We want a palm-sized FPV quadcopter for people who are learning to fly through goggles at home and in a calm garden. They will crash it every day, so they must be able to change a propeller, a motor or the camera themselves without soldering. It's our cheap kit, so cost matters a lot. Plan on 250 a year.

It has to fit a storage box that leaves 135 x 135 mm for the spinning propellers and 75 mm for the height, aerial included. Keep it under 65 g ready to fly, and let it lift another 5 g for a tracker or a lamp. With that on board, full throttle should still give twice the weight. Customers already own single-cell chargers, so it runs from 3.7 V and is charged off the craft. Budget 17 W for mixed flying, and make a charge last 0.09 h at that, a bit over five minutes. They also own 2.4 GHz radios and 5.8 GHz analogue goggles. Video power stays at 25 mW to keep us licence-free. Setup is from a PC with any Micro-B cable, whose grip can be up to 10.6 x 8.5 mm. Summer air can reach 40 °C.

We have what any small kit maker has: filament and resin printers, a laser cutter, a little mill and lathe, and a soldering bench. Outside, we can call on hobby parts dealers and on firms for moulding, circuit boards, composite plate, sheet metal and turned parts.

## Design

**What has to be lifted, and what hits the floor**

I aim at 55 g flying, 60 g with the payload. Twice that weight is 120 g of thrust, or 30 g a rotor. For the structure I take 0.35 N upward at each motor. A hard landing I assume to be 10 g: 0.060 × 9.81 × 10 = 5.9 N on whatever touches the ground. Flight loads are small. Crashes and repairs shape this craft more.

**Four discs in a 135 mm square**

The shafts stand on a 64 mm square and carry 57 mm propellers. Neighbouring discs clear each other by 7 mm, and the swept outline is 64 + 57 = 121 mm. With the same gap the box would admit 64 mm propellers, but at equal speed these need (64/57)^5 = 1.8 times the torque, about 2.3 mN m, which a motor this small gives only at some 3.5 A.

Between the discs stays a free column 2 × (45.25 − 28.5) = 33.5 mm across. The 20 mm wide camera goes there.

**Motor and propeller**

Brushless motors would last longer, but each needs a three-phase drive. A brushed motor needs one transistor, and cost decides. I choose 8.5 × 20 mm coreless motors with the propeller pressed straight on the 1 mm shaft, so there is no gearing to break.

The propeller takes an estimated 1.3 mN m. The motor stalls at 4 mN m and runs free at 52,000 rpm, so it settles near 52,000 × (1 − 1.3/4) = 35,000 rpm. I reckon with 34,000 rpm, 2.2 A and 34 g of thrust, still to be measured. Two bronze bushes carry the shaft. Its end stops the propeller's hub 0.6 mm clear of the motor's nose. Diagonal pairs turn the same way, so yaw comes from speed differences.

**Holding a motor that must come out by hand**

Screwed clamps add parts and a tool. A closed printed ring is simpler, but an upright printed bore comes out 0.1 to 0.2 mm small. A ring at 8.25 mm would stretch by 0.25/8.25 = 3% round an 8.5 mm can, more than the 1.2% or so from which PETG springs back.

So each cup is a C that wraps 230 degrees and bends open. Its strain is estimated at 0.65 to 1.1%, too near that limit to rely on until the tightest cups are tested. The mouth is 7.7 mm wide, so the can cannot slip out sideways without springing it. Grip when new is estimated at 24 N. Even at a friction coefficient of 0.1 that holds 2.4 N, against 0.35 N of thrust or 0.004/0.00425 = 0.9 N at the can's surface from stall torque. But the tolerance admits an 8.45 mm bore, which pinches the can by 0.05 mm, not the usual 0.15 mm or more. That leaves 24/3 = 8 N at most, and 0.8 N of friction misses the 0.9 N. The tolerance must be narrowed, to a bore of 8.35 mm at most, before release. Two ledges at the ends of the C stop the can's rim. The back of the C has none, because it must bend.

**A frame of four bows**

Composite plate would be stiffer, but it would need separate motor holders. A single straight arm per motor would take a sideways knock alone. Instead, four arcs of 34.6 mm radius run tangentially into the cups, two to each. The front and rear arcs form the ends of the controller's bay. The side arcs tie the cups together and pass 1.9 mm clear of the screw ears.

The rods are 3.4 × 3 mm with rounded upper edges. Thrust at 20 mm from the bay's corner gives 0.35 × 20 = 7 N mm, and 7/4.1 mm³ = 1.7 MPa. The rest is reserve for crashes. The frame is printed flat in PETG, so the bows bend along their layers. At 250 a year a mould is hard to justify, and a broken frame is simply printed again.

**Cell below, camera above**

17 W for 0.09 h is 1.53 Wh. A 500 mAh cell holds 0.5 × 3.7 = 1.85 Wh, so the flight uses 83% of it.

The cell, 40 × 20 × 8 mm, could lie over the controller, under the camera deck. That leaves 15 − 4.8 − 8 = 2.2 mm above the board, while the motor tails arch up 2.7 mm. It could not go there without a taller stack. The craft also needs something to stand on, because the motor leads leave under the frame. The cell therefore slides into a printed trough below, and the craft lands on the trough's floor, 9.6 mm under the frame. A rubber band pulls the cell against the nose with an estimated 5 N, 38 times its weight, and so fixes the balance too.

Two nylon posts, 12 mm high, join everything. An M3 × 10 screw from below holds carrier and frame with 5.4 mm of thread in the post. An M3 × 8 from above holds the deck with 6 mm.

The deck's cradle tilts the camera 15 degrees up, so the view is level when the craft flies 15 degrees nose-down. The cradle holds the lowest 4.8 mm of the boards, and a spot of hot melt secures them.

**The controller and its foam**

One 20 × 33.5 mm board carries processor, gyro, receiver and motor switches. It is made and populated by a board supplier. Two strips of 3 mm foam tape keep motor vibration from the gyro, but foam should not take the force of a USB plug. After 0.3 mm of play, two lugs in the board's notches and two keepers over its rear edge take over. The sill behind is cut down 11.6 mm wide for the plug's grip. Laser-cut polyester film covers most of the board's upper face.

**Wires**

Each motor's leads pass round its arm and end in a 1.25 mm pitch plug near the arm's root, held only by the wires. Four motors draw 8.8 A at full throttle and 4 × 6 = 24 A if all stall at 3.7 V. The cell and its connector are rated 15 A, 30 A in a burst. The motor plugs are rated only 2.5 A, so the firmware must limit the current after a start.

A short after a crash could draw an estimated 3.7 V / 0.06 Ω = 62 A, twice the cell's burst rating, and set it on fire. A slow 15 A fuse therefore sits in the plus lead, just behind the craft's cell socket. With all motor plugs at their limit it carries 4 × 2.5 + 0.4 = 10.4 A, camera and controller included, or 69% of its rating. It should ride out the 24 A of a stalled start, which the firmware is to end after 0.1 s, and blow within seconds at 62 A. Both must be tested. It adds 0.4 g.

The cell's leads are tied to a saddle before they reach their solder pads. A clip on the deck holds the camera's leads away from the rear left propeller. The receiver's wire aerial rises through the deck's tail slot. Camera, 25 mW transmitter and aerial are bought as one tuned unit.

**Assembly and repair**

1. Foam goes into the bay, then the controller, rear edge first under the keepers. The cell's leads, with the fuse already soldered into the plus lead and sleeved, are tied and the film stuck on.
2. Motors are pushed into their cups, leads wound, plugs joined.
3. Posts and carrier go on, then deck and camera.
4. Motor order, current limit and cut-off are tried on a bench supply before the propellers are pressed on, each motor supported from below.
5. Cell and band come last.

To change a motor, the owner pulls its plug, unwinds the lead and pushes out the can.

**Check against the brief**

- Outline 135 × 135 × 75 mm: met, 121 × 121 × 65 mm.
- Under 65 g: to be tested; I aim at 55 g, but by estimate the parts add up to about 59 g.
- 5 g payload and twice the weight in thrust: missed on a sagging cell, to be tested at 3.7 V. By estimate it is 4 × 34/64 = 2.1 at 3.7 V (2.0 with the front pair eased to stay level), but 4 × 28/64 = 1.75, a miss, once the cell sags to 3.3 V. Before release the motor and propeller must be replaced by a pair that gives 1.06 × 2 × 64/4 = 34 g at 3.3 V on less than the motor plugs' 2.5 A and keeps mixed flying within 17 W, to be found by thrust tests. On a fuller cell the firmware must cap the throttle, or the pair reaches the 2.5 A limit and is shut off in the air. The model still has the present motors and propellers. The payload has no mount of its own and must be taped or strapped on.
- 0.09 h at 17 W: to be tested; it needs 83% of the cell's rated energy.
- 3.7 V, charged off the craft: met; a charger without a BT3.0 connector needs an adapter lead.
- 2.4 GHz control: to be tested with customers' radios, whose protocols we must find out first. 5.8 GHz video at 25 mW: met by the bought unit. Such 40-channel units also reach beyond 5725 to 5875 MHz, so the leaflet must name the licence-free channels.
- Micro-B grip: met, with 0.5 mm each side and 0.35 mm below.
- Repairs without soldering: met, as we sell spare motors and cameras with their plugs fitted; propellers pull off while the can is held down in its cup. Only a blown fuse needs a soldering iron.
- Daily crashes: not shown. The assumed 5.9 N on one motor already gives 5.9 × 20/4.1 = 29 MPa; repeated drops must prove the arms, or they must be thickened.
- Air at 40 °C: to be tested. The board's hottest spot is estimated at 114 °C at steady full throttle in 45 °C air. At full throttle each motor also sheds 2.2 × 3.7 − 0.0013 × 3560 rad/s = 3.5 W as heat, and its cup is of PETG, which softens near 80 °C. The stronger pair may draw up to 2.5 A, which makes (2.5/2.2)² = 1.3 times the resistive heat, so the test must be made with that pair. If a cup nears 80 °C, the frame needs a plastic such as ASA; the cell must stay within its maker's limit.
- 250 a year: met with printing, laser cutting and bought parts; 250/50 = 5 kits a week need only 15 small prints.
- Low cost: not costed; parts and labour must be priced before release.

Weak spots, of which I accept the first and the last:

- A hard knock can lean a motor toward its cup's mouth; it is pushed upright by hand.
- The cups' grip may fade as PETG creeps, and every cup must be gauged with pins. If warm cups slacken under test, they need a plastic that creeps less.
- The centre of mass lies an estimated 2.0 mm behind the rotors' centre, so the rear pair works about 6% harder than the average, which the new motors and propellers must cover.
- The front blades cross the lower half of the picture.

One more I don't accept, because a stalled motor or an over-drained cell can start a fire:

- Current limit and low-voltage warning depend on firmware still to be written. The fuse should stop a short behind it, but neither the 6 A of one stalled motor nor a deep discharge. The fuse must be tested, and the firmware written and tested, before any kit is sold. The kit's leaflet tells owners to unplug the cell after each flight, because the camera goes on draining it on the ground.

design.py (build123d, millimetres) builds the pieces and their assembly, and ends with product, the parts list, where each made piece names the folder of its shop programs. Its other words: bodies: what moves as one, the first standing still; joins: how the copies of a body hold; joints: a tree, each at 0 in the pose drawn; flexible: thin and springy; cables: drawn only; order: each copy with the way it comes from, and how far; show: about six seconds of the product at work; in_place: wound, tied or threaded where it sits; yearly: how many are made in a year; spec: the ratings, loads, sizes and flows of such a product; turn: leaves its place by turning; drives: what moves each axis; tools: tool points with their payload; balances: it walks, flies, swims or balances; tolerances: datums, sizes and fits that matter, by piece. Part 1 of 2:

FILE: design.py
"""A palm-sized brushed FPV quadcopter on a printed frame."""

from math import asin, atan2, cos, degrees, pi, radians, sin, tan

from build123d import *


# The lens looks toward -y, so +x is the craft's left. Heights count from the frame's underside.
MOTOR_XY = 32  # the shafts stand on a 64 mm square
# corner: side in x, side in y, spin seen from above (+1 anticlockwise), blade angle, angle of the can's vents
ROTORS = {
    "front left": (1, -1, -1, 93, 20),
    "front right": (-1, -1, 1, 69, 90),
    "rear right": (-1, 1, -1, 150, 86),
    "rear left": (1, 1, 1, 137, 60),
}

# Frame: four bows that run tangentially into the C-shaped motor cups
ROD_W, ROD_H = 3.4, 3
ROD_ROUND = 1.2
BED_CHAMFER = 0.4
WAIST = 22  # from the centre to the middle of a bow
RING_R = 5.75  # a bow's centre line meets the cup at this radius
BOW_R = (MOTOR_XY**2 + (MOTOR_XY - WAIST) ** 2 - RING_R**2) / (2 * (MOTOR_XY - WAIST + RING_R))
BOW_ANGLE = degrees(asin(MOTOR_XY / (BOW_R + RING_R)))
CUP_BORE = 8.45  # the 8.5 mm can springs the C open
CUP_BAND = [-0.22, 0]  # an upright bore prints 0.1 to 0.2 small; every cup is gauged with pins
CUP_H = 9.6
CUP_FOOT_R, CUP_BELLY_R, CUP_RIM_R = 7.1, 7.6, 5.5
CUP_BELLY_Z = 2
CUP_WRAP = 230
CUP_LEAD_IN = 0.5
LEDGE_H, LEDGE_R = 1, 3.2  # the can's rim stops here
LEDGE_GAP = 140  # the C's back bends, and is kept free: a ledge stands at each of its ends
BAY_W, BAY_L = 22, 39
BAY_WALL = 2.3
BAY_CORNER = 0.8
ARM_BLEND = 5
FLOOR = 0.8
POST_X = 15
EAR_R = 3.4
EAR_BLEND = 8
SCREW_HOLE = 3.4  # clearance for M3
USB_RELIEF_W, USB_RELIEF_H = 11.6, 1.4  # room for the largest grip that Micro-B allows, 10.6 x 8.5
WINDOW_W, WINDOW_R = 16, 1.5
FLOOR_WINDOWS = [(-8.5, 8), (3, 10)]  # y, length
FC_PLAY = 0.3  # the controller floats on its foam by so much before the lugs and keepers take a plug's push, pull and lift
LUG_W, LUG_L, LUG_H, LUG_LEAD_IN = 2.5, 2.4, 5.2, 0.4  # beside each post, in a notch of the controller
KEEPER_X, KEEPER_W, KEEPER_L = 8.5, 3.2, 3.6  # behind the controller's rear corners
KEEPER_LIP, KEEPER_H = 1.2, 6.4  # the lip leans 45 degrees over the board's edge
SADDLE_L, SADDLE_H, SADDLE_BAR = 9, 8.4, 1.8  # the right keeper runs on as a saddle for the cell's leads
TIE_SLOT = (3.5, 2)  # for a 2.5 mm cable tie
TIE_W, TIE_T, TIE_HEAD = 2.5, 1, (5, 4.7, 3.6)

# Posts and screws: nylon M3
THREAD, PITCH = 3, 0.5
POST_H, POST_AF = 12, 5.5
POST_TURN = 15
SCREW_L, SCREW_HEAD_D, SCREW_HEAD_H = 8, 5.6, 2.4  # ISO 7045; 6 mm in the post, whose thread outlasts the screw
CARRIER_SCREW_L = 10  # 5.4 mm in the post

# Camera deck
DECK_Z = ROD_H + POST_H
DECK_T = 2
DECK_BEVEL = 1.4
NOSE_W, NOSE_Y = 10.6, 15
DECK_W, DECK_HIP_Y = 28, 1.5
DECK_EAR_R = 3.2
SLOT_Y, SLOT_W = (9, 13), (13, 8.2)  # near and far edge
CRADLE_WALL = 1.3
CRADLE_PLAY = 0.25
CRADLE_TOP = -2.2  # from the lens axis
CRADLE_RECESS_W, CRADLE_RECESS = 17, 1.6  # room for the transmitter's parts
CRADLE_LEAD_IN = 0.3
NOTCH_W, NOTCH_Y = 10, -4.4
CLIP_AT, CLIP_H, CLIP_WALL = (7.8, 6.4), 6, 1.3  # behind the cradle: it keeps the camera's leads out of the rear left propeller
CLIP_SLOT, CLIP_THROAT = (2.7, 1.4), 0.9  # the leads are pressed in sideways, one after the other

# Camera unit with transmitter and aerial, bought as one: x across, y up, z along the lens, from the middle of the camera board's face
CAMERA_TILT = 15
CAMERA_Y, CAMERA_Z = -1.2, 25.2
CAMERA_W, CAMERA_H, CAMERA_T = 20, 14, 0.8
BOARD_CORNER = 0.5
BOARD_GAP = 2.3
HOLDER_W, HOLDER_BASE, HOLDER_L = 8.2, 2.4, 5.4
LENS_THREAD = 7  # M7 x 0.35 board lens, drawn plain
LENS_D, LENS_HEAD, LENS_FRONT = 10, 2.6, 9.2
GLASS_D, GLASS_SEAT = 5.6, 7.4
SENSOR_W, SENSOR_T = 4.6, 0.7
CHIP = (1.6, 0.8, 0.7)  # 0603
CHIP_PLACES = [(5.5, y) for y in (3.5, 2, 0.4, -1.2)] + [(-6.6, 0)]
HEADER_X, HEADER_Y, HEADER_PITCH = 9, 0.6, 1.27
HEADER_PIN, HEADER_HOLE, HEADER_W = 0.45, 0.65, 1.8
PIN_FRONT, PIN_BACK = 0.9, 0.4
SOLDER_D, SOLDER_H = 0.9, 0.6
VTX_T = 0.8
VTX_Z = -(CAMERA_T + BOARD_GAP + VTX_T)
VTX_TOP = 8.8
TAB_W, TAB_TOP = 5, 12.4
LAND_W, LAND_H, LAND_T, LAND_Y = 4.4, 2.4, 0.05, 11  # gilt solder land on the tab
LAND_VIA, LAND_VIA_PITCH = 0.3, 2.4
AERIAL_X = -2
FEED_Y, FEED_HOLE = 8.8, 0.6
BUTTON_X, BUTTON_Y = 7, 7.3
BUTTON_BODY = (3.6, 3, 1.9)
BUTTON_D, BUTTON_L = 1.7, 1.5
VTX_PADS = {"plus": (5.6, 3.6), "minus": (7.2, 3.6)}
VTX_CHIP_PLACES = [(x, 7.4) for x in (2.2, 3.6, 5, 8)]  # on its front, above the camera board
VTX_PACKAGES = [(-1.2, 2.5, 6, 6, 0.9), (-5.3, -3.6, 3.2, 2.5, 0.8), (4.5, -2.5, 3, 3, 0.9)]  # x, y and size of radio, crystal and channel memory
LAMP_PITCH, LAMPS, LAMP_AT, LAMP = 0.9, 8, (-6.6, 3), (1, 0.5, 0.4)  # on its back, they show band and channel
WIRE_HOLE = 0.7

# Cloverleaf aerial for 5.8 GHz, right-handed
COAX_SHIELD, COAX_DIELECTRIC, COAX_CORE = 1.2, 0.94, 0.3  # 0.047 inch semi-rigid cable
COAX_BARE, CORE_OUT = 1.1, 0.5  # bare core at the foot, and how far it stands out of the board
AERIAL_Y = 21.4  # midway between the two hubs
LOBE_LEAN = 55
LOBE_TURN = -121
LOBE_T, LOBE_W = 0.4, 0.9
LOBE_R = 14
LOBE_FOOT = 2.5  # from the aerial's middle to each end, along the slope
LOBE_SPAN = 96
LOBE_CORNER = 0.55  # on the strip's centre line
HUB_NEAR, HUB_FAR = 1.6, 2.3  # the cone's ends, from the aerial's middle
HUB_LAND, HUB_CHAMFER = 0.6, 0.3
SOLDER_GAP = 0.02
COLLAR_BORE, CAP_BORE = 1.25, 0.4

# Coreless motor 8520; z = 0 is the can's front face
CAN_D, CAN_L = 8.5, 20
CAN_WALL, CAN_FACE, CAN_ROUND = 0.4, 0.5, 0.4
NOSE_D, NOSE_H = 3, 0.4
VENT_D, VENT_R = 1, 2.8
SHAFT_D, SHAFT_OUT = 1, 6
TUBE_D, TUBE_END = 2.6, -14.8
BUSH_D, BUSH_BORE, BUSH_L = 2, 1.04, 2
MAGNET_D, MAGNET_L, MAGNET_TOP = 6.2, 13.4, -1.2
COIL_D, COIL_BORE, COIL_TOP = 7.3, 6.5, -1.4
FLANGE_Z, FLANGE_T = -16, 0.8
COMMUTATOR_D, COMMUTATOR_L, SEGMENTS = 1.8, 2.4, 5
END_CAP_T, END_CAP_H, END_CAP_WALL = 1, 3, 0.5
BRUSH_D, BRUSH_L, BRUSH_Z = 0.2, 3, -17.6
BRUSH_POST, BRUSH_POST_Y = 0.9, 2.2
TERMINAL_X = 1.2
MOTOR_Z = LEDGE_H + CAN_L

# Propeller, a stock spare for the 1 mm shaft; z = 0 is the plane of the blades
PROP_Z = MOTOR_Z + 3.7
PROP_HUB_D = 4.3
PROP_HUB_DOWN, PROP_HUB_UP = 2.7, 2.4  # to the foot, and to the dome's centre
PROP_BORE = 0.97  # press fit on the 1 mm shaft
PROP_BORE_TOP = MOTOR_Z + SHAFT_OUT - PROP_Z  # the shaft's end stops the hub clear of the motor's nose
PROP_DRAFT = 1
PROP_LEAD_IN = 0.3
PROP_PITCH, BLADE_ROOT_ANGLE = 20, 27  # the blade angle follows the pitch, up to that at the root
BLADE_EDGE = 0.15  # trailing edge
BLADE_CAMBER = 0.025  # of the chord
AEROFOIL = [(0.02, 0.4), (0.1, 0.78), (0.3, 1), (0.6, 0.8), (0.85, 0.42)]  # share of the chord from the leading edge, share of the thickness
# radius, chord, thickness
BLADE = [(1, 3.4, 1.1), (3, 4.7, 1), (6, 6.2, 0.9), (10, 7.5, 0.75), (14, 8.1, 0.65), (18, 8.1, 0.55),
         (22, 7.4, 0.5), (25, 6, 0.45), (27, 4.2, 0.4), (28, 2.7, 0.35), (28.5, 1.4, 0.3)]

# Flight controller, 20 x 33.5, parts on its underside; pads are in its own coordinates
FC_W, FC_L, FC_T = 20, 33.5, 1
FC_Y = -2.25
FC_REAR = FC_Y + FC_L / 2
FC_NOTCH = 1.2
FOAM_L, FOAM_W, FOAM_T = 8, 3, 3  # on the bare ends of the underside
FOAM_Y = 15
FC_Z = FLOOR + FOAM_T
MOTOR_PAD_X = 8.9
MOTOR_PAD_Y = {-1: {"plus": -3.2, "minus": -5}, 1: {"plus": 6.2, "minus": 8}}
CAMERA_PADS = {"plus": (7.1, 14.2), "minus": (8.9, 14.2)}
CELL_PADS = {"plus": (-5.8, 14.6), "minus": (-8.7, 14.6)}  # 1 mm of bare board between the two
CELL_HOLE = 1.1
WHIP_PAD = (4.2, 10.4)  # 2.4 GHz aerial
COVER_W, COVER_T = 16.4, 0.25
COVER_FRONT, COVER_BACK = -15.4, 8.6
COVER_CORNER = 0.5

# Cell, 1S 500 mAh, its carrier and its band
CELL_W, CELL_L, CELL_T = 20, 40, 8
CELL_Y = 4
CELL_ROUND = 2.4
CELL_TAPE, CELL_HEAD_STEP, CELL_END_ROUND = 4, 0.5, 1
CELL_LEAD_X, CELL_LEAD_PITCH, CELL_LEAD_Z = 4, 3, -2.8
CARRIER_ROOM = (CELL_W + 0.6, CELL_T + 0.4)
CARRIER_WALL, CARRIER_NOSE = 1.2, 1.8
CARRIER_W = CARRIER_ROOM[0] + 2 * CARRIER_WALL
CARRIER_FRONT, CARRIER_BACK = CELL_Y - CELL_L / 2 - CARRIER_NOSE, 19
CARRIER_CHINE, CARRIER_COVE = 2, 1.3  # its lower corners, outside and inside
CARRIER_LEAD_IN = 0.4
CARRIER_EAR_T, CARRIER_EAR_R = 1.6, 3.2
CARRIER_WINDOW, CARRIER_WINDOW_Y, CARRIER_WINDOW_Z = (9, 4), (-9.5, 10.5), -4.2
BAND_W, BAND_T, BAND_Z = 2.3, 0.8, -5.8  # as stretched, from 64 round to 124: it pulls the cell against the carrier's nose with 5 N
GROOVE_W, GROOVE_DEPTH = 2.8, 0.6  # for the band, across the nose
CELL_Z = CELL_T / 2 - CARRIER_ROOM[1]
LIFT = CARRIER_ROOM[1] + CARRIER_WALL  # the craft lands on its carrier

# In-line connectors: pitch, wire hole, shroud (length, width, height), crimp barrel (length, width, height), plug's flange;
SMALL_PLUG = (1.25, 0.9, (4.4, 4.3, 3.2), (4, 3.6, 2.6), 1.3)  # PicoBlade 1.25
LARGE_PLUG = (2, 1.3, (4.8, 5.4, 3.8), (4, 4.6, 3.2), 1.5)  # 2.0 pitch, with a side-entry plug whose wires leave at its side
CELL_PLUG = (3.4, 1.6, (5.5, 7.8, 4.2), (3, 7, 3.6), 2)  # BT3.0, which hangs on its leads
SHROUD_WALL, PLUG_PLAY, FLANGE_STEP, WIRE_SEAT = 0.55, 0.05, 0.2, 1
# the mouth of each motor's socket: x, y, heading toward the motor
SOCKET_PLACES = {"front left": (12, -21, -93), "front right": (-18, -22, -119), "rear right": (-14.6, 20.4, 104), "rear left": (13.9, 20.4, 76)}
SOCKET_Z = ROD_H + SMALL_PLUG[2][2] / 2
CAMERA_SOCKET_AT, CAMERA_SOCKET_LEAN, CAMERA_SOCKET_TURN = (8, 9.8, 36.8), -8, 145
CELL_SOCKET_AT = (-4, 42, CELL_LEAD_Z)
FUSE_D, FUSE_L, FUSE_SLEEVE, FUSE_WALL = 4.1, 10, 14, 0.4  # an axial fuse, 3.6 x 10, under its shrink sleeve
FUSE_AT, FUSE_WAY = (-14.6, 35.8, 8.7), (0.4, -0.72, 0.57)  # its middle, and the way up the plus lead to the saddle
# each motor's leads round its arm: angle along the bow, angle round it from the top toward the outside
WINDINGS = {
    "front left": [(45, 180), (36, 180), (28, 160), (23.3, 102), (21.5, 45)],
    "front right": [(48.5, 150), (47.5, 90), (46.5, 30), (45.5, -30), (44, -90), (42.5, -150), (40.5, -210), (37.5, -265), (34.5, -310)],
    "rear left": [(47.5, 178), (43.8, 143), (41.3, 88), (39.3, 30), (37.5, -30), (35.7, -90), (33.8, -150), (31.5, -210), (28.5, -265), (26, -310)],
}
WINDINGS["rear right"] = WINDINGS["rear left"]
WINDING_R, LEAD_PITCH = 2.55, 0.8
LEAD_DROP = (3.2, 1.2)  # from the terminal to where a lead runs level: along, and under the frame
TAIL_ARCH = {"plus": (3.3, 2.3), "minus": (2.3, 0.6)}  # from the pad: along, up
CELL_WAY = {"minus": [(-17.8, 32.8, 2), (-15.2, 30.4, 9.4)], "plus": []}  # from the socket, or from the fuse, up to the saddle
VTX_WAY = {"plus": [(4.9, 11.7, 34.8), (4.7, 10.5, 29)], "minus": [(6, 13.4, 34.9), (5.7, 11.5, 28.8)]}
WHIP_WAY, WHIP_TIP = [(3, 11.5, 11), (0, 12.6, 16)], (-4.5, 10, 31)  # a quarter wave at 2.4 GHz, led up through the deck's tail slot
MOTOR_WIRE, TAIL_WIRE, POWER_WIRE, CELL_WIRE, FINE_WIRE = 0.7, 0.8, 1.2, 1.5, 0.6

ON_BED = (Align.CENTER, Align.CENTER, Align.MIN)
HANGING = (Align.CENTER, Align.CENTER, Align.MAX)
CRAFT = Pos(0, 0, LIFT)
KEEPER_Y = FC_REAR + FC_PLAY
TIE_AT = Vector(-KEEPER_X, KEEPER_Y + KEEPER_L + TIE_SLOT[0] / 2, SADDLE_H)
CAMERA = Location((0, CAMERA_Y, CAMERA_Z), (90 - CAMERA_TILT, 0, 0))
AERIAL = CAMERA * Location((AERIAL_X, AERIAL_Y, VTX_Z - COAX_SHIELD / 2), (-90, 0, 0))


def turned(profile):
    """A solid of revolution about z through (radius, z) corners."""
    with BuildPart() as part:
        with BuildSketch(Plane.XZ) as section:
            Polygon(*profile, align=None)
        revolve(section.sketch, Axis.Z)
    return part.part


def bow_sketch(turn):
    """One bow in plan; at turn 0 it is the front one."""
    with BuildSketch() as bow:
        with BuildLine():
            arc = CenterArc((0, -WAIST - BOW_R), BOW_R, 90 - BOW_ANGLE, 2 * BOW_ANGLE)
            offset(arc, ROD_W / 2, kind=Kind.ARC, mode=Mode.REPLACE)
        make_face()
    return bow.sketch.rotate(Axis.Z, turn)


def motor_cup():
    """A bulb that opens toward -x."""
    bore = CUP_BORE / 2
    with BuildPart() as cup:
        with BuildSketch(Plane.XZ.rotated((0, 0, -CUP_WRAP / 2))):
            with BuildLine():
                Polyline((CUP_RIM_R, CUP_H), (bore + CUP_LEAD_IN, CUP_H), (bore, CUP_H - CUP_LEAD_IN), (bore, LEDGE_H),
                         (LEDGE_R, LEDGE_H), (LEDGE_R, 0), (CUP_FOOT_R, 0))
                TangentArc((CUP_BELLY_R, CUP_BELLY_Z), (CUP_FOOT_R, 0), tangent=(0, -1))
                TangentArc((CUP_BELLY_R, CUP_BELLY_Z), (CUP_RIM_R, CUP_H), tangent=(0, 1))
            make_face()
        revolve(axis=Axis.Z, revolution_arc=CUP_WRAP)
        with BuildSketch(Plane.XZ.rotated((0, 0, -LEDGE_GAP / 2))):
            Rectangle(bore, LEDGE_H, align=(Align.MIN, Align.MIN))
        revolve(axis=Axis.Z, revolution_arc=LEDGE_GAP, mode=Mode.SUBTRACT)
    return cup.part


def board_lug():
    with BuildPart() as lug:
        Box(LUG_W, LUG_L, LUG_H, align=ON_BED)
        chamfer(lug.edges().group_by(Axis.Z)[-1], LUG_LEAD_IN)
    return lug.part


def keeper_outline(length, height):
    """y and z of a block behind the controller, whose lip leans over the board's rear edge."""
    top, tip, back = FC_Z + FC_T, KEEPER_Y - KEEPER_LIP, KEEPER_Y + length
    ramp = [(KEEPER_Y + height - KEEPER_H, height)] if height > KEEPER_H else []
    return [(KEEPER_Y, FLOOR), (back, FLOOR), (back, height), *ramp, (tip, KEEPER_H), (tip, top + KEEPER_LIP), (KEEPER_Y, top)]


def make_frame():
    corners = [Location((sx * MOTOR_XY, sy * MOTOR_XY), degrees(atan2(sy, sx))) for sx, sy, *_ in ROTORS.values()]
    side = BAY_W / 2 + BAY_WALL
    bows, cup, lug = [bow_sketch(turn) for turn in (0, 180, 90, 270)], motor_cup(), board_lug()
    with BuildPart() as frame:
        with BuildSketch() as plan:
            Rectangle(2 * side, 2 * MOTOR_XY)
            with Locations((0, WAIST + BOW_R), (0, -WAIST - BOW_R)):
                Circle(BOW_R, mode=Mode.SUBTRACT)
            add(bows[:2])
            with Locations((POST_X, 0), (-POST_X, 0)):
                Circle(EAR_R)
            on_sides = lambda: plan.vertices().filter_by(lambda v: abs(abs(v.X) - side) < 0.01)
            fillet(on_sides().filter_by(lambda v: abs(v.Y) > BAY_L / 2), ARM_BLEND)
            fillet(on_sides().filter_by(lambda v: abs(v.Y) < EAR_R), EAR_BLEND)
            add(bows[2:])
        extrude(amount=ROD_H)
        fillet(frame.edges().group_by(Axis.Z)[-1], ROD_ROUND)
        chamfer(frame.edges().group_by(Axis.Z)[0], BED_CHAMFER)
        with Locations(*corners):
            Cylinder(CAN_D / 2 + 0.1, 2 * CUP_H, mode=Mode.SUBTRACT)
            add(cup)
        # controller bay, its floor windows, the sill behind the board and the USB plug's way over it
        with BuildSketch(Plane.XY.offset(FLOOR)):
            RectangleRounded(BAY_W, BAY_L, BAY_CORNER)
        extrude(amount=ROD_H, mode=Mode.SUBTRACT)
        with BuildSketch():
            for y, length in FLOOR_WINDOWS:
                with Locations((0, y)):
                    RectangleRounded(WINDOW_W, length, WINDOW_R)
        extrude(amount=FLOOR, mode=Mode.SUBTRACT)
        with Locations((0, KEEPER_Y)):
            Box(BAY_W, BAY_L / 2 - KEEPER_Y, ROD_H, align=(Align.CENTER, Align.MIN, Align.MIN))
        with Locations((0, KEEPER_Y, ROD_H - USB_RELIEF_H)):
            Box(USB_RELIEF_W, WAIST + ROD_W - KEEPER_Y, ROD_H, align=(Align.CENTER, Align.MIN, Align.MIN), mode=Mode.SUBTRACT)
        # lugs and keepers round the controller, and the saddle with its slot for the cable tie
        with PolarLocations(FC_W / 2 - FC_NOTCH + FC_PLAY + LUG_W / 2, 2):
            add(lug)
        for sx, length, height in ((1, KEEPER_L, KEEPER_H), (-1, SADDLE_L, SADDLE_H)):
            with BuildSketch(Plane.YZ.offset(sx * KEEPER_X)):
                Polygon(*keeper_outline(length, height), align=None)
            extrude(amount=KEEPER_W / 2, both=True)
        with Locations(TIE_AT - Vector(0, 0, SADDLE_BAR)):
            Box(KEEPER_W, *TIE_SLOT, align=HANGING, mode=Mode.SUBTRACT)
        with Locations((POST_X, 0, ROD_H), (-POST_X, 0, ROD_H)):
            Hole(SCREW_HOLE / 2)
    return frame.part


def make_deck():
    inside = CAMERA_W + 2 * CRADLE_PLAY
    front, back = CRADLE_PLAY, VTX_Z - CRADLE_PLAY
    seat = Plane(Pos(0, 0, -DECK_Z) * CAMERA)
    rim = Plane(seat.from_local_coords((0, CRADLE_TOP, 0)), x_dir=(1, 0, 0), z_dir=seat.y_dir)  # its y runs to the rear
    from_front = (Align.CENTER, Align.MIN)
    with BuildPart() as deck:
        with BuildSketch():
            half = [(NOSE_W / 2, -NOSE_Y), (DECK_W / 2, -DECK_HIP_Y), (DECK_W / 2, DECK_HIP_Y), (NOSE_W / 2, NOSE_Y)]
            Polygon(*half, *[(-x, -y) for x, y in half], align=None)
        extrude(amount=DECK_T)
        chamfer(deck.edges().group_by(Axis.Z)[-1], DECK_BEVEL)
        with BuildSketch():
            SlotCenterToCenter(2 * POST_X, 2 * DECK_EAR_R)
        extrude(amount=DECK_T)
        # cradle, leaning back with the camera
        with BuildSketch(rim):
            with Locations((0, -front - CRADLE_WALL)):
                RectangleRounded(inside + 2 * CRADLE_WALL, front - back + CRADLE_RECESS + 2 * CRADLE_WALL, 1, align=from_front)
        extrude(amount=-CAMERA_H)
        split(bisect_by=Plane.XY, keep=Keep.TOP)
        # clip for the camera's leads, open to the side
        with BuildSketch():
            with Locations((CLIP_AT[0], CLIP_AT[1] + CLIP_SLOT[1] / 2 + CLIP_WALL)):
                RectangleRounded(CLIP_SLOT[0] + 2 * CLIP_WALL, CLIP_SLOT[1] + 3 * CLIP_WALL, 1, align=(Align.CENTER, Align.MAX))
        extrude(amount=CLIP_H)
        with BuildSketch():
            with Locations(CLIP_AT):
                SlotOverall(*CLIP_SLOT)
                Rectangle(DECK_W / 2, CLIP_THROAT, align=(Align.MIN, Align.CENTER))
        extrude(amount=CLIP_H, mode=Mode.SUBTRACT)
        with BuildSketch(rim):
            with Locations((0, -front)):
                Rectangle(inside, front - back, align=from_front)
                Rectangle(CRADLE_RECESS_W, front - back + CRADLE_RECESS, align=from_front)
        extrude(amount=-(CAMERA_H / 2 + CRADLE_TOP), mode=Mode.SUBTRACT)
        chamfer(deck.faces().filter_by(rim).sort_by(Axis.Z)[-1].inner_wires()[0].edges(), CRADLE_LEAD_IN)
        with BuildSketch(seat):
            with Locations((0, NOTCH_Y)):
                Rectangle(NOTCH_W, CAMERA_H / 2, align=from_front)
        extrude(amount=2 * CRADLE_WALL, mode=Mode.SUBTRACT)
        # slots in nose and tail
        with BuildSketch():
            with PolarLocations(0, 2):
                Polygon((SLOT_W[0] / 2, SLOT_Y[0]), (SLOT_W[1] / 2, SLOT_Y[1]), (-SLOT_W[1] / 2, SLOT_Y[1]), (-SLOT_W[0] / 2, SLOT_Y[0]), align=None)
        extrude(amount=DECK_T, mode=Mode.SUBTRACT)
        with Locations((POST_X, 0, DECK_T), (-POST_X, 0, DECK_T)):
            Hole(SCREW_HOLE / 2)
    return deck.part


def band_loop():
    """In plan, what the band runs round: the groove in the carrier's nose, its sides and the cell's head."""
    half = [(CARRIER_W / 2, CARRIER_FRONT + GROOVE_DEPTH), (CARRIER_W / 2, CARRIER_BACK), (CELL_W / 2 - CELL_HEAD_STEP, CELL_Y + CELL_L / 2)]
    with BuildSketch() as loop:
        Polygon(*half, *[(-x, y) for x, y in reversed(half)], align=None)
        fillet(loop.vertices().filter_by(lambda v: abs(v.Y - CARRIER_BACK) > 1), CELL_END_ROUND)
    return loop.sketch


def make_carrier():
    """A trough under the bay, open to the rear: the cell slides in against its nose, and the craft lands on its floor."""
    from_top, length = (Align.CENTER, Align.MAX), CARRIER_BACK - CARRIER_FRONT
    mouth, loop = Plane.XZ.offset(-CARRIER_BACK), band_loop()
    reach = POST_X + CARRIER_EAR_R - CARRIER_W / 2  # of an ear; its flanks lean 45 degrees
    ear = 2 * (reach * cos(radians(45)) + CARRIER_EAR_R)
    with BuildPart() as carrier:
        with BuildSketch(mouth) as hull:
            Rectangle(CARRIER_W, LIFT, align=from_top)
            chamfer(hull.vertices().group_by(Axis.Y)[0], CARRIER_CHINE)
        extrude(amount=length)
        chamfer(carrier.edges().group_by(Axis.Y)[0], BED_CHAMFER)
        with BuildSketch():
            with PolarLocations(POST_X - reach, 2):
                RectangleRounded(ear, ear, CARRIER_EAR_R, rotation=45)
        extrude(amount=-CARRIER_EAR_T)
        with BuildSketch(mouth) as room:
            Rectangle(*CARRIER_ROOM, align=from_top)
            chamfer(room.vertices().group_by(Axis.Y)[0], CARRIER_COVE)
        extrude(amount=length - CARRIER_NOSE, mode=Mode.SUBTRACT)
        chamfer(carrier.edges().filter_by(Axis.Z).group_by(Axis.Y)[-1].sort_by(Axis.X)[1:3], CARRIER_LEAD_IN)
        with BuildSketch(Plane.YZ):
            with Locations(*[(y, CARRIER_WINDOW_Z) for y in CARRIER_WINDOW_Y]):
                RectangleRounded(*CARRIER_WINDOW, 1)
        extrude(amount=CARRIER_W, both=True, mode=Mode.SUBTRACT)
        with BuildSketch(Plane.XY.offset(BAND_Z)):
            with Locations((0, CARRIER_FRONT)):
                Rectangle(2 * CARRIER_W, 2 * CARRIER_NOSE)
            add(loop, mode=Mode.SUBTRACT)
        extrude(amount=GROOVE_W / 2, both=True, mode=Mode.SUBTRACT)
        with Locations((POST_X, 0), (-POST_X, 0)):
            Hole(SCREW_HOLE / 2)
    return carrier.part


def controller_holes():
    """x, y and diameter of the controller's wire holes."""
    small = [(sx * MOTOR_PAD_X, y) for sx in (1, -1) for pads in MOTOR_PAD_Y.values() for y in pads.values()]
    return [(*p, WIRE_HOLE) for p in (*small, *CAMERA_PADS.values(), WHIP_PAD)] + [(*p, CELL_HOLE) for p in CELL_PADS.values()]


def make_controller():
    with BuildPart() as board:
        with BuildSketch():
            RectangleRounded(FC_W, FC_L, BOARD_CORNER)
            with Locations((FC_W / 2, -FC_Y), (-FC_W / 2, -FC_Y)):
                RectangleRounded(2 * FC_NOTCH, LUG_L + 2 * FC_PLAY, BOARD_CORNER, mode=Mode.SUBTRACT)
            for x, y, d in controller_holes():
                with Locations((x, y)):
                    Circle(d / 2, mode=Mode.SUBTRACT)
        extrude(amount=FC_T)
    return board.part


def make_foam_strip():
    with BuildPart() as strip:
        with BuildSketch():
            RectangleRounded(FOAM_L, FOAM_W, COVER_CORNER)
        extrude(amount=FOAM_T)
    return strip.part


def make_cover():
    with BuildPart() as cover:
        with BuildSketch():
            with Locations((0, COVER_FRONT)):
                RectangleRounded(COVER_W, COVER_BACK - COVER_FRONT, COVER_CORNER, align=(Align.CENTER, Align.MIN))
        extrude(amount=COVER_T)
    return cover.part


# Bought parts


def chord_plane(radius, spin):
    """A blade's section at that radius along +x: its x runs to the leading edge."""
    a = min(atan2(PROP_PITCH, 2 * pi * radius), radians(BLADE_ROOT_ANGLE))
    return Plane((radius, 0, 0), x_dir=(0, spin * cos(a), sin(a)), z_dir=(spin, 0, 0))


def blade_face(chord, thick, side):
    """Points of the upper (1) or lower (-1) face, from behind the leading edge to the trailing edge."""
    stations = [*((t, share * thick) for t, share in AEROFOIL), (1, BLADE_EDGE)]
    return [(chord * (0.5 - t), 4 * BLADE_CAMBER * chord * t * (1 - t) + side * depth / 2) for t, depth in stations]


def propeller_hub():
    foot_r = PROP_HUB_D / 2 - PROP_HUB_DOWN * tan(radians(PROP_DRAFT))
    dome_r = PROP_HUB_D / 2 - PROP_HUB_UP * tan(radians(PROP_DRAFT))
    with BuildPart() as hub:
        with BuildSketch(Plane.XZ):
            with BuildLine():
                Polyline((0, PROP_HUB_UP + dome_r), (0, -PROP_HUB_DOWN), (foot_r, -PROP_HUB_DOWN), (PROP_HUB_D / 2, 0), (dome_r, PROP_HUB_UP))
                CenterArc((0, PROP_HUB_UP), dome_r, 0, 90)
            make_face()
        revolve(axis=Axis.Z)
    return hub.part


def propeller(spin):
    """Two cambered blades that lift when they turn anticlockwise (1) or clockwise (-1)."""
    with BuildPart() as blade:
        for radius, chord, thick in BLADE:
            upper, lower = (blade_face(chord, thick, side) for side in (1, -1))
            with BuildSketch(chord_plane(radius, spin)):
                with BuildLine():
                    Spline(*reversed(lower), (chord / 2, 0), *upper)
                    Line(upper[-1], lower[-1])
                make_face()
        loft()
    hub = propeller_hub()
    with BuildPart() as prop:
        add(hub)
        with PolarLocations(0, 2):
            add(blade.part)
        with Locations(Location((0, 0, -PROP_HUB_DOWN), (180, 0, 0))):
            CounterSinkHole(PROP_BORE / 2, PROP_BORE / 2 + PROP_LEAD_IN, PROP_HUB_DOWN + PROP_BORE_TOP, 90)
    return prop.part


def make_propeller_cw():
    return propeller(-1)


def make_propeller_ccw():
    return propeller(1)


def header_places():
    return [(sx * HEADER_X, HEADER_Y + k * HEADER_PITCH) for sx in (1, -1) for k in (1, 0, -1)]


def make_transmitter():
    with BuildPart() as board:
        with BuildSketch() as outline:
            with Locations((0, -CAMERA_H / 2)):
                Rectangle(CAMERA_W, VTX_TOP + CAMERA_H / 2, align=(Align.CENTER, Align.MIN))
            with Locations((AERIAL_X, VTX_TOP)):
                Rectangle(TAB_W, TAB_TOP - VTX_TOP, align=(Align.CENTER, Align.MIN))
            fillet(outline.vertices(), BOARD_CORNER)
            for places, d in ((header_places(), HEADER_HOLE), (VTX_PADS.values(), WIRE_HOLE), ([(AERIAL_X, FEED_Y)], FEED_HOLE)):
                with Locations(*places):
                    Circle(d / 2, mode=Mode.SUBTRACT)
        extrude(amount=VTX_T)
        for x, y, *size in VTX_PACKAGES:
            with Locations((x, y)):
                Box(*size, align=HANGING)
        with Locations(LAMP_AT):
            with GridLocations(0, LAMP_PITCH, 1, LAMPS):
                Box(*LAMP, align=HANGING)
    return board.part


def make_land():
    with BuildPart() as land:
        Box(LAND_W, LAND_H, LAND_T, align=ON_BED)
        with GridLocations(LAND_VIA_PITCH, 0, 2, 1):
            Hole(LAND_VIA / 2)
    return land.part


def make_solder_bead():
    """On the aerial's core, where it comes through the transmitter."""
    with BuildPart() as bead:
        with BuildSketch(Plane.XZ):
            with BuildLine():
                Polyline((0, SOLDER_H + 0.2), (0, CORE_OUT), (COAX_CORE / 2, CORE_OUT), (COAX_CORE / 2, 0), (SOLDER_D / 2, 0))
                TangentArc((0, SOLDER_H + 0.2), (SOLDER_D / 2, 0), tangent=(1, 0))
            make_face()
        revolve(axis=Axis.Z)
    return bead.part


def make_lobe():
    """A quarter loop, one wavelength round with the gap between its ends; the origin is the aerial's middle."""
    centre = Vector(LOBE_W / 2, -LOBE_FOOT)
    with BuildPart() as lobe:
        with BuildSketch() as strip:
            with BuildLine() as path:
                arc = CenterArc(centre, LOBE_R, 0, LOBE_SPAN)
                Line((-LOBE_W / 2, -LOBE_FOOT), arc @ 0)
                Line(arc @ 1, (0, LOBE_FOOT - LOBE_W / 2))
                fillet(path.vertices().filter_by(lambda v: Vector(v).length > 2 * LOBE_FOOT), LOBE_CORNER)
            trace(line_width=LOBE_W)
        extrude(amount=LOBE_T)
    return lobe.part


def hub_radius(z):
    return z / tan(radians(LOBE_LEAN)) - (LOBE_T / 2 + SOLDER_GAP) / sin(radians(LOBE_LEAN))


def aerial_hub(bore):
    """A cone on which the three lobes lie; it widens toward +z, away from the aerial's middle."""
    r, top = hub_radius(HUB_FAR), HUB_FAR + HUB_LAND
    return turned([(bore / 2, HUB_NEAR), (hub_radius(HUB_NEAR), HUB_NEAR), (r, HUB_FAR), (r, top - HUB_CHAMFER), (r - HUB_CHAMFER, top), (bore / 2, top)])


def make_shield_collar():
    return aerial_hub(COLLAR_BORE)


def make_core_cap():
    return aerial_hub(CAP_BORE)


def make_stem():
    """Semi-rigid coaxial cable, stripped at both ends; its core is bent through the transmitter's feed hole."""
    foot, bend = FEED_Y - AERIAL_Y, 0.5
    with BuildPart() as stem:
        with BuildLine() as core:
            FilletPolyline((0, 0, HUB_FAR + HUB_LAND), (0, 0, foot), (0, -COAX_SHIELD / 2 - VTX_T - CORE_OUT, foot), radius=bend)
        with BuildSketch(Plane.XY.offset(HUB_FAR + HUB_LAND)):
            Circle(COAX_CORE / 2)
        sweep(path=core.line)
        with Locations((0, 0, foot + COAX_BARE)):
            Cylinder(COAX_SHIELD / 2, -HUB_NEAR - foot - COAX_BARE, align=ON_BED)
            Cylinder(COAX_DIELECTRIC / 2, HUB_NEAR - foot - COAX_BARE, align=ON_BED)
    return stem.part


def make_camera_board():
    with BuildPart() as board:
        with BuildSketch():
            RectangleRounded(CAMERA_W, CAMERA_H, BOARD_CORNER)
            with Locations(*header_places()):
                Circle(HEADER_HOLE / 2, mode=Mode.SUBTRACT)
        extrude(amount=-CAMERA_T)
    return board.part


def make_sensor():
    with BuildPart() as sensor:
        Box(SENSOR_W, SENSOR_W, SENSOR_T, align=ON_BED)
    return sensor.part


def make_chip():
    with BuildPart() as chip:
        Box(*CHIP, align=ON_BED)
        fillet(chip.edges().group_by(Axis.Z)[-1], 0.2)
    return chip.part


def make_lens_holder():
    with BuildPart() as holder:
        with BuildSketch():
            RectangleRounded(HOLDER_W, HOLDER_W, 0.6)
        extrude(amount=HOLDER_BASE)
        Cylinder(HOLDER_W / 2 - 0.1, HOLDER_L, align=ON_BED)
        Hole(LENS_THREAD / 2)
    return holder.part


def make_lens_barrel():
    r, neck, seat = LENS_D / 2, LENS_FRONT - LENS_HEAD, GLASS_D / 2
    return turned([(1.5, HOLDER_BASE), (LENS_THREAD / 2, HOLDER_BASE), (LENS_THREAD / 2, neck - 0.6), (r, neck), (r, LENS_FRONT - 0.3), (r - 0.3, LENS_FRONT),
                   (r - 0.8, LENS_FRONT), (r - 0.9, LENS_FRONT - 0.4), (seat + 0.6, LENS_FRONT - 0.6), (seat, LENS_FRONT - 1), (seat, GLASS_SEAT), (1.5, GLASS_SEAT)])


def make_lens_glass():
    with BuildPart() as glass:
        with BuildSketch(Plane.XZ):
            with BuildLine():
                Polyline((0, LENS_FRONT - 0.3), (0, GLASS_SEAT), (GLASS_D / 2, GLASS_SEAT), (GLASS_D / 2, LENS_FRONT - 1))
                TangentArc((0, LENS_FRONT - 0.3), (GLASS_D / 2, LENS_FRONT - 1), tangent=(1, 0))
            make_face()
        revolve(axis=Axis.Z)
    return glass.part


def make_header_body():
    with BuildPart() as body:
        Box(HEADER_W, 3 * HEADER_PITCH, BOARD_GAP, align=ON_BED)
        with GridLocations(0, HEADER_PITCH, 1, 3):
            Hole(HEADER_PIN / 2)
    return body.part


def make_header_pin():
    with BuildPart() as pin:
        with Locations((0, 0, VTX_Z - PIN_BACK)):
            Cylinder(HEADER_PIN / 2, PIN_BACK - VTX_Z + PIN_FRONT, align=ON_BED)
        chamfer(pin.edges().filter_by(GeomType.CIRCLE), 0.1)
        Cone(SOLDER_D / 2, HEADER_PIN / 2, SOLDER_H, align=ON_BED)  # solder fillet
    return pin.part


def make_button():
    with BuildPart() as button:
        Box(*BUTTON_BODY, align=HANGING)
        with BuildSketch(Plane.XZ.offset(-BUTTON_BODY[1] / 2)):
            with Locations((0, -BUTTON_BODY[2] / 2)):
                Circle(BUTTON_D / 2)
        extrude(amount=-BUTTON_L)
        fillet(button.edges().group_by(Axis.Y)[-1], 0.3)
    return button.part


def make_can():
    r, inside = CAN_D / 2, CAN_D / 2 - CAN_WALL
    shell = turned([(inside, -CAN_L), (r, -CAN_L), (r, 0), (NOSE_D / 2, 0), (NOSE_D / 2, NOSE_H), (BUSH_D / 2, NOSE_H), (BUSH_D / 2, TUBE_END),
                    (TUBE_D / 2, TUBE_END), (TUBE_D / 2, -CAN_FACE), (inside, -CAN_FACE)])
    with BuildPart() as can:
        add(shell)
        fillet(can.edges().filter_by(GeomType.CIRCLE).filter_by_position(Axis.Z, -0.1, 0.1).sort_by(SortBy.RADIUS)[-1], CAN_ROUND)
        with PolarLocations(VENT_R, 2):
            Hole(VENT_D / 2, CAN_FACE)
    return can.part


def sleeve(d, bore, length):
    with BuildPart() as part:
        Cylinder(d / 2, length, align=HANGING)
        Hole(bore / 2)
    return part.part


def make_bush():
    return sleeve(BUSH_D, BUSH_BORE, BUSH_L)


def make_magnet():
    return sleeve(MAGNET_D, TUBE_D, MAGNET_L)


def make_coil():
    return sleeve(COIL_D, COIL_BORE, COIL_TOP - FLANGE_Z)


def make_shaft():
    with BuildPart() as shaft:
        with Locations((0, 0, SHAFT_OUT)):
            Cylinder(SHAFT_D / 2, SHAFT_OUT + CAN_L - END_CAP_T - 0.05, align=HANGING)
        chamfer(shaft.edges().filter_by(GeomType.CIRCLE), 0.1)
    return shaft.part


def make_commutator():
    with BuildPart() as commutator:
        Cylinder(COMMUTATOR_D / 2, COMMUTATOR_L, align=HANGING)
        with PolarLocations(COMMUTATOR_D / 2, SEGMENTS):
            Box(0.3, 0.1, COMMUTATOR_L, align=HANGING, mode=Mode.SUBTRACT)
        Cylinder(COIL_BORE / 2, FLANGE_T, align=ON_BED)
        Hole(SHAFT_D / 2)
    return commutator.part


def make_end_cap():
    r, offset_x = CAN_D / 2 - CAN_WALL, COMMUTATOR_D / 2 + BRUSH_D / 2
    with BuildPart() as cap:
        Cylinder(r, END_CAP_H, align=ON_BED)
        with Locations((0, 0, END_CAP_H)):
            Hole(r - END_CAP_WALL, END_CAP_H - END_CAP_T)
        with Locations((offset_x, BRUSH_POST_Y + BRUSH_POST / 2), (-offset_x, -BRUSH_POST_Y - BRUSH_POST / 2)):
            Box(BRUSH_POST, BRUSH_POST, END_CAP_H, align=ON_BED)
        with PolarLocations(TERMINAL_X, 2):
            Cylinder(TAIL_WIRE / 2, END_CAP_T / 2, align=ON_BED, mode=Mode.SUBTRACT)  # the leads leave here
    return cap.part


def make_brush():
    with BuildPart() as brush:
        with BuildSketch(Plane.XZ.offset(-BRUSH_POST_Y)):
            with Locations((COMMUTATOR_D / 2 + BRUSH_D / 2, 0)):
                Circle(BRUSH_D / 2)
        extrude(amount=BRUSH_L)
    return brush.part


def make_post():
    with BuildPart() as post:
        Cylinder(0.59 * POST_AF, POST_H, align=ON_BED)
        chamfer(post.edges().filter_by(GeomType.CIRCLE), 0.08 * POST_AF)
        with BuildSketch():
            RegularPolygon(POST_AF / 2, 6, major_radius=False)
        extrude(amount=POST_H, mode=Mode.INTERSECT)
        Hole(THREAD / 2)
    return post.part


def pan_screw(length):
    with BuildPart() as screw:
        Cylinder(SCREW_HEAD_D / 2, SCREW_HEAD_H, align=ON_BED)
        fillet(screw.edges().group_by(Axis.Z)[-1], 1.3)
        Cylinder(THREAD / 2, length, align=HANGING)
        chamfer(screw.edges().group_by(Axis.Z)[0], 0.35)
        with Locations((0, 0, SCREW_HEAD_H)):
            with PolarLocations(0, 2, angular_range=180):
                Box(2.8, 0.6, 1.4, align=HANGING, mode=Mode.SUBTRACT)  # cross recess
    return screw.part


def make_screw():
    return pan_screw(SCREW_L)


def make_carrier_screw():
    return pan_screw(CARRIER_SCREW_L)


def make_cable_tie():
    """Drawn shut round the saddle's bar and the two leads on it; the origin lies on top of the bar."""
    high, leg = SADDLE_BAR + CELL_WIRE, -(KEEPER_W + TIE_T) / 2
    with BuildPart() as tie:
        with Locations((leg, 0, CELL_WIRE)):
            Box(*TIE_HEAD, align=ON_BED)
        fillet(tie.edges().filter_by(Axis.Z), TIE_T)
        with Locations((leg, 0, CELL_WIRE)):
            Box(2 * TIE_T, TIE_W + 0.6, TIE_HEAD[2], align=ON_BED, mode=Mode.SUBTRACT)
            Box(TIE_T, TIE_W, TIE_HEAD[2], align=ON_BED)  # the tail, cut flush
        with BuildSketch(Plane.XZ):
            with Locations((0, CELL_WIRE - high / 2)):
                RectangleRounded(KEEPER_W + 2 * TIE_T, high + 2 * TIE_T, TIE_T)
                Rectangle(KEEPER_W, high, mode=Mode.SUBTRACT)
        extrude(amount=TIE_W / 2, both=True)
    return tie.part


def plug_entry(sizes):
    """The face by which a plug's wires leave: the side of the large plug's flange, the back of the others'."""
    *_, shroud, _, flange = sizes
    if sizes == LARGE_PLUG:
        return Plane((flange / 2, 0, FLANGE_STEP - shroud[2] / 2), x_dir=(0, 1, 0), z_dir=(0, 0, -1))
    return Plane.YZ.offset(flange)


def wire_seats(pitch, wire, face):
    with BuildSketch(face) as seats:
        with GridLocations(pitch, 0, 2, 1):
            Circle(wire / 2)
    return seats.sketch


def socket(sizes):
    """The mouth lies at the origin and faces +x."""
    pitch, wire, shroud, barrel, _ = sizes
    behind, end = (Align.MAX, Align.CENTER, Align.CENTER), -shroud[0] - barrel[0]
    seats = wire_seats(pitch, wire, Plane.YZ.offset(end))
    with BuildPart() as body:
        Box(*shroud, align=behind)
        Box(-end, *barrel[1:], align=behind)
        fillet(body.edges().filter_by(Axis.X), 0.25)
        Box(shroud[0] - SHROUD_WALL, shroud[1] - 2 * SHROUD_WALL, shroud[2] - 2 * SHROUD_WALL, align=behind, mode=Mode.SUBTRACT)
        with Locations((0, 0, shroud[2] / 2)):
            Box(shroud[0] / 2, pitch, 2 * SHROUD_WALL, align=behind, mode=Mode.SUBTRACT)  # keyway
        with Locations((end + barrel[0] / 2, 0, barrel[2] / 2)):
            with GridLocations(0, pitch, 1, 2):
                Box(barrel[0] / 2, pitch / 2, 0.8, mode=Mode.SUBTRACT)  # windows of the contacts' lances
        extrude(seats, WIRE_SEAT, mode=Mode.SUBTRACT)
    return body.part


def plug(sizes, wire):
    pitch, _, shroud, _, flange = sizes
    behind, less = (Align.MAX, Align.CENTER, Align.CENTER), 2 * (SHROUD_WALL + PLUG_PLAY)
    seats = wire_seats(pitch, wire + 2 * PLUG_PLAY, plug_entry(sizes))
    with BuildPart() as body:
        Box(flange, shroud[1] + 2 * FLANGE_STEP, shroud[2] - 2 * FLANGE_STEP, align=(Align.MIN, Align.CENTER, Align.CENTER))
        fillet(body.edges().filter_by(Axis.X), 0.25)
        Box(shroud[0] - SHROUD_WALL - PLUG_PLAY, shroud[1] - less, shroud[2] - less, align=behind)
        with Locations((0, 0, shroud[2] / 2 - SHROUD_WALL)):
            Box(shroud[0] / 3, pitch - 2 * PLUG_PLAY, SHROUD_WALL, align=behind)  # key
        extrude(seats, -WIRE_SEAT, mode=Mode.SUBTRACT)
    return body.part


def make_motor_socket():
    return socket(SMALL_PLUG)


def make_motor_plug():
    return plug(SMALL_PLUG, MOTOR_WIRE)


def make_power_socket():
    return socket(LARGE_PLUG)


def make_power_plug():
    return plug(LARGE_PLUG, FINE_WIRE)


def make_cell_socket():
    return socket(CELL_PLUG)


def make_cell_plug():
    return plug(CELL_PLUG, CELL_WIRE)


def make_fuse():
    """In the cell's plus lead, under a shrink sleeve that narrows to the lead at both ends."""
    bore, half = CELL_PLUG[1] / 2, FUSE_SLEEVE / 2
    end = [(0, half - WIRE_SEAT), (bore, half - WIRE_SEAT), (bore, half), (bore + FUSE_WALL, half), (FUSE_D / 2, FUSE_L / 2)]
    return turned([*end, *[(r, -z) for r, z in reversed(end)]])


def make_cell():
    with BuildPart() as cell:
        with BuildSketch(Plane.XZ.offset(CELL_L / 2)):
            RectangleRounded(CELL_W, CELL_T, CELL_ROUND)
        extrude(amount=-(CELL_L - CELL_TAPE))
        fillet(cell.faces().sort_by(Axis.Y)[0].edges(), CELL_END_ROUND)
    return cell.part


def make_cell_head():
    """The tabs and the leads' joints under their tape."""
    with BuildPart() as head:
        with BuildSketch(Plane.XZ.offset(-CELL_L / 2)):
            RectangleRounded(CELL_W - 2 * CELL_HEAD_STEP, CELL_T - 2 * CELL_HEAD_STEP, CELL_ROUND)
        extrude(amount=CELL_TAPE)
        fillet(head.faces().sort_by(Axis.Y)[-1].edges(), CELL_END_ROUND)
    return head.part


def make_band():
    """Stretched lengthwise round the carrier's nose and the cell's head, clear of the ground."""
    loop = band_loop()
    with BuildPart() as band:
        with BuildSketch():
            add(loop)
            offset(amount=BAND_T)
            add(loop, mode=Mode.SUBTRACT)
        extrude(amount=BAND_W / 2, both=True)
    return band.part


# Places on the craft
MOTORS = {name: Location((sx * MOTOR_XY, sy * MOTOR_XY, MOTOR_Z), vents) for name, (sx, sy, _, _, vents) in ROTORS.items()}
END_CAPS = {name: Location((sx * MOTOR_XY, sy * MOTOR_XY, LEDGE_H), degrees(atan2(sy, sx)) + 90) for name, (sx, sy, *_) in ROTORS.items()}
PROPS = {spin: [Location((sx * MOTOR_XY, sy * MOTOR_XY, PROP_Z), blade) for sx, sy, way, blade, _ in ROTORS.values() if way == spin] for spin in (1, -1)}
SOCKETS = {name: Location((x, y, SOCKET_Z), heading) for name, (x, y, heading) in SOCKET_PLACES.items()}
CAMERA_SOCKET = Location(CAMERA_SOCKET_AT, (0, CAMERA_SOCKET_LEAN, CAMERA_SOCKET_TURN)) * Rot(0, -90, 0)
CELL_SOCKET = Location(CELL_SOCKET_AT)
FUSE = Plane(FUSE_AT, z_dir=FUSE_WAY).location
CONTROLLER = Pos(0, FC_Y, FC_Z)
LOBES = [AERIAL * Rot(0, 0, LOBE_TURN + 120 * k) * Rot(LOBE_LEAN, 0, 0) * Pos(0, 0, -LOBE_T / 2) for k in range(3)]

UP, DOWN, FORWARD = Vector(0, 0, 1), Vector(0, 0, -1), Vector(0, -1, 0)


def end_at(place, point, way):
    """A wire's end on a placed part: its point, and the way in which the wire leaves the part."""
    spot = (place * Pos(point)).position
    return spot, (place * Pos(Vector(point) + way)).position - spot


def plug_end(place, sizes, side):
    entry = plug_entry(sizes)
    return end_at(place, entry.from_local_coords((side * sizes[0] / 2, 0, -WIRE_SEAT / 2)), entry.z_dir)


def socket_end(place, sizes, side):
    return end_at(place, (WIRE_SEAT / 2 - sizes[2][0] - sizes[3][0], side * sizes[0] / 2, 0), Vector(-1, 0, 0))


def pad_end(pad):
    return end_at(CONTROLLER, (*pad, FC_T), UP)


def fuse_end(side):
    """The fuse's end toward the saddle (1) or toward the cell's socket (-1)."""
    return end_at(FUSE, (0, 0, side * (FUSE_SLEEVE - WIRE_SEAT) / 2), Vector(0, 0, side))

def wire(colour, d, start, between, end):
    """between: points, or (point, way) where a clip or tie holds the wire straight."""
    stops = [stop if len(stop) == 2 else (Vector(stop), None) for stop in (start, *map(tuple, between), (end[0], -end[1]))]
    points = [point for point, _ in stops]
    ways = [(points[k + 1] - point).normalized() + (point - points[k - 1]).normalized() if way is None else way for k, (point, way) in enumerate(stops)]
    return {"d": d, "finish": f"{colour} plastic", "through": [["frame", list(p + UP * LIFT), list(w.normalized())] for p, w in zip(points, ways)]}


def round_arm(sx, sy, along, about, reach):
    a, t = radians(along), radians(about)
    radius = BOW_R - reach * sin(t)
    return Vector(sx * radius * sin(a), sy * (WAIST + BOW_R - radius * cos(a)), ROD_H / 2 + reach * cos(t))


def wound_lead(name, side):
    """One of two leads that run side by side from under the end cap round the arm."""
    sx, sy, *_ = ROTORS[name]
    cap = END_CAPS[name].position
    turns, cores = ([round_arm(sx, sy, *turn, reach) for turn in WINDINGS[name]] for reach in (WINDING_R, 0))
    path = [cap, *turns, SOCKETS[name].position]
    return [turn + (turn - core).cross(after - before).normalized() * side * LEAD_PITCH / 2 for before, turn, after, core in zip(path, turns, path[2:], cores)]


def motor_wires(name):
    """Two leads from the end cap to the plug, and two tails from the socket to the controller."""
    sx, sy, spin, *_ = ROTORS[name]
    leads = ("white", "black") if spin > 0 else ("red", "blue")
    for pole, lead, tail, side in zip(("plus", "minus"), leads, ("red", "black"), (sx * sy, -sx * sy)):
        turns = wound_lead(name, -side)
        terminal, _ = end_at(END_CAPS[name], (-side * TERMINAL_X, 0, END_CAP_T / 2), DOWN)
        toward = (turns[0] - terminal).normalized()
        under = terminal + toward * LEAD_DROP[0]
        yield wire(lead, MOTOR_WIRE, (terminal, DOWN + toward / 2), [(under.X, under.Y, -LEAD_DROP[1]), *turns], plug_end(SOCKETS[name], SMALL_PLUG, side))
        crimp, (pad, _) = socket_end(SOCKETS[name], SMALL_PLUG, side), pad_end((sx * MOTOR_PAD_X, MOTOR_PAD_Y[sy][pole]))
        toward, (along, up) = (crimp[0] - pad).normalized(), TAIL_ARCH[pole]
        yield wire(tail, TAIL_WIRE, crimp, [pad + toward * along + UP * up], (pad, UP + toward * along / up / 2))


def supply_wires():
    for pole, colour, side in (("plus", "red", 1), ("minus", "black", -1)):
        cell = Vector(CELL_LEAD_X + side * CELL_LEAD_PITCH / 2, CELL_Y + CELL_L / 2, CELL_LEAD_Z), -FORWARD
        tied = [(TIE_AT + Vector(side * CELL_WIRE / 2, y, CELL_WIRE / 2), FORWARD) for y in (TIE_SLOT[0] / 2, -TIE_SLOT[0])]
        clipped = [(Vector(CLIP_AT[0] - side * POWER_WIRE / 2, CLIP_AT[1], DECK_Z + z), UP) for z in (0, CLIP_H)]
        yield wire(colour, CELL_WIRE, cell, [], plug_end(CELL_SOCKET, CELL_PLUG, side))
        supply = socket_end(CELL_SOCKET, CELL_PLUG, side)
        if pole == "plus":
            yield wire(colour, CELL_WIRE, supply, [], fuse_end(-1))
            supply = fuse_end(1)
        yield wire(colour, CELL_WIRE, supply, [*CELL_WAY[pole], *tied], pad_end(CELL_PADS[pole]))
        yield wire(colour, POWER_WIRE, pad_end(CAMERA_PADS[pole]), clipped, socket_end(CAMERA_SOCKET, LARGE_PLUG, side))
        yield wire(colour, FINE_WIRE, plug_end(CAMERA_SOCKET, LARGE_PLUG, side), VTX_WAY[pole], end_at(CAMERA, (*VTX_PADS[pole], VTX_Z), DOWN))


def copies(name, *numbers):
    return [f"{name}-{n}" for n in numbers]


def motor_unit(n):
    single = ("Motor can", "Motor magnet", "Motor end cap", "Motor shaft", "Motor coil", "Motor commutator")
    return [f"{name}-{n}" for name in single] + copies("Motor bush", 2 * n - 1, 2 * n) + copies("Motor brush", 2 * n - 1, 2 * n)


if __name__ == "__main__":
    can, bush, magnet, end_cap, brush = make_can(), make_bush(), make_magnet(), make_end_cap(), make_brush()
    shaft, coil, commutator = make_shaft(), make_coil(), make_commutator()
    clockwise, anticlockwise = make_propeller_cw(), make_propeller_ccw()
    post, screw, carrier_screw = make_post(), make_screw(), make_carrier_screw()
    foam, lobe = make_foam_strip(), make_lobe()
    chip, header, pin = make_chip(), make_header_body(), make_header_pin()
    motor_socket, motor_plug = make_motor_socket(), make_motor_plug()
    motors = [CRAFT * place for place in MOTORS.values()]
    camera, cell = CRAFT * CAMERA, CRAFT * Pos(0, CELL_Y, CELL_Z)
    assembly = Compound(children=[
        CRAFT * make_frame(),  # Frame-1
        CRAFT * Pos(0, 0, DECK_Z) * make_deck(),  # Camera deck-1
        *[CRAFT * Location((sx * POST_X, 0, ROD_H), POST_TURN) * post for sx in (1, -1)],  # Post
        *[CRAFT * Pos(sx * POST_X, 0, DECK_Z + DECK_T) * screw for sx in (1, -1)],  # Screw
        CRAFT * make_carrier(),  # Cell carrier-1
        *[CRAFT * Location((sx * POST_X, 0, -CARRIER_EAR_T), (180, 0, 0)) * carrier_screw for sx in (1, -1)],  # Carrier screw
        *[place * can for place in motors],  # Motor can
        *[place * Pos(0, 0, z) * bush for place in motors for z in (NOSE_H, TUBE_END + BUSH_L)],  # Motor bush
        *[place * Pos(0, 0, MAGNET_TOP) * magnet for place in motors],  # Motor magnet
        *[CRAFT * place * end_cap for place in END_CAPS.values()],  # Motor end cap
        *[CRAFT * place * Location((0, 0, CAN_L + BRUSH_Z), turn) * brush for place in END_CAPS.values() for turn in (0, 180)],  # Motor brush
        *[place * shaft for place in motors],  # Motor shaft
        *[place * Pos(0, 0, COIL_TOP) * coil for place in motors],  # Motor coil
        *[place * Pos(0, 0, FLANGE_Z) * commutator for place in motors],  # Motor commutator
        *[CRAFT * place * clockwise for place in PROPS[-1]],  # Propeller CW
        *[CRAFT * place * anticlockwise for place in PROPS[1]],  # Propeller CCW
        *[CRAFT * Pos(0, FC_Y + sy * FOAM_Y, FLOOR) * foam for sy in (-1, 1)],  # Foam strip
        CRAFT * CONTROLLER * make_controller(),  # Flight controller-1
        CRAFT * CONTROLLER * Pos(0, 0, FC_T) * make_cover(),  # Controller cover-1
        camera * make_camera_board(),  # Camera board-1
        camera * make_sensor(),  # Image sensor-1
        *[camera * Pos(x, y) * chip for x, y in CHIP_PLACES],  # Camera capacitor
        camera * make_lens_holder(),  # Lens holder-1
        camera * make_lens_barrel(),  # Lens barrel-1
        camera * make_lens_glass(),  # Lens glass-1
        *[camera * Pos(sx * HEADER_X, HEADER_Y, VTX_Z + VTX_T) * header for sx in (1, -1)],  # Header
        *[camera * Pos(x, y) * pin for x, y in header_places()],  # Header pin
        camera * Pos(0, 0, VTX_Z) * make_transmitter(),  # Video transmitter-1
        *[camera * Location((x, y, VTX_Z + VTX_T), 90) * chip for x, y in VTX_CHIP_PLACES],  # Camera capacitor
        camera * Pos(AERIAL_X, LAND_Y, VTX_Z + VTX_T) * make_land(),  # Aerial land-1
        camera * Pos(AERIAL_X, FEED_Y, VTX_Z + VTX_T) * make_solder_bead(),  # Solder bead-1
        camera * Pos(BUTTON_X, BUTTON_Y, VTX_Z) * make_button(),  # Channel button-1
        CRAFT * AERIAL * make_stem(),  # Aerial stem-1
        CRAFT * AERIAL * Rot(180, 0, 0) * make_shield_collar(),  # Shield collar-1
        CRAFT * AERIAL * make_core_cap(),  # Core cap-1
        *[CRAFT * place * lobe for place in LOBES],  # Aerial lobe
        *[CRAFT * place * motor_socket for place in SOCKETS.values()],  # Motor socket
        *[CRAFT * place * motor_plug for place in SOCKETS.values()],  # Motor plug
        CRAFT * CAMERA_SOCKET * make_power_socket(),  # Power socket-1
        CRAFT * CAMERA_SOCKET * make_power_plug(),  # Power plug-1
        CRAFT * CELL_SOCKET * make_cell_socket(),  # Cell socket-1
        CRAFT * CELL_SOCKET * make_cell_plug(),  # Cell plug-1
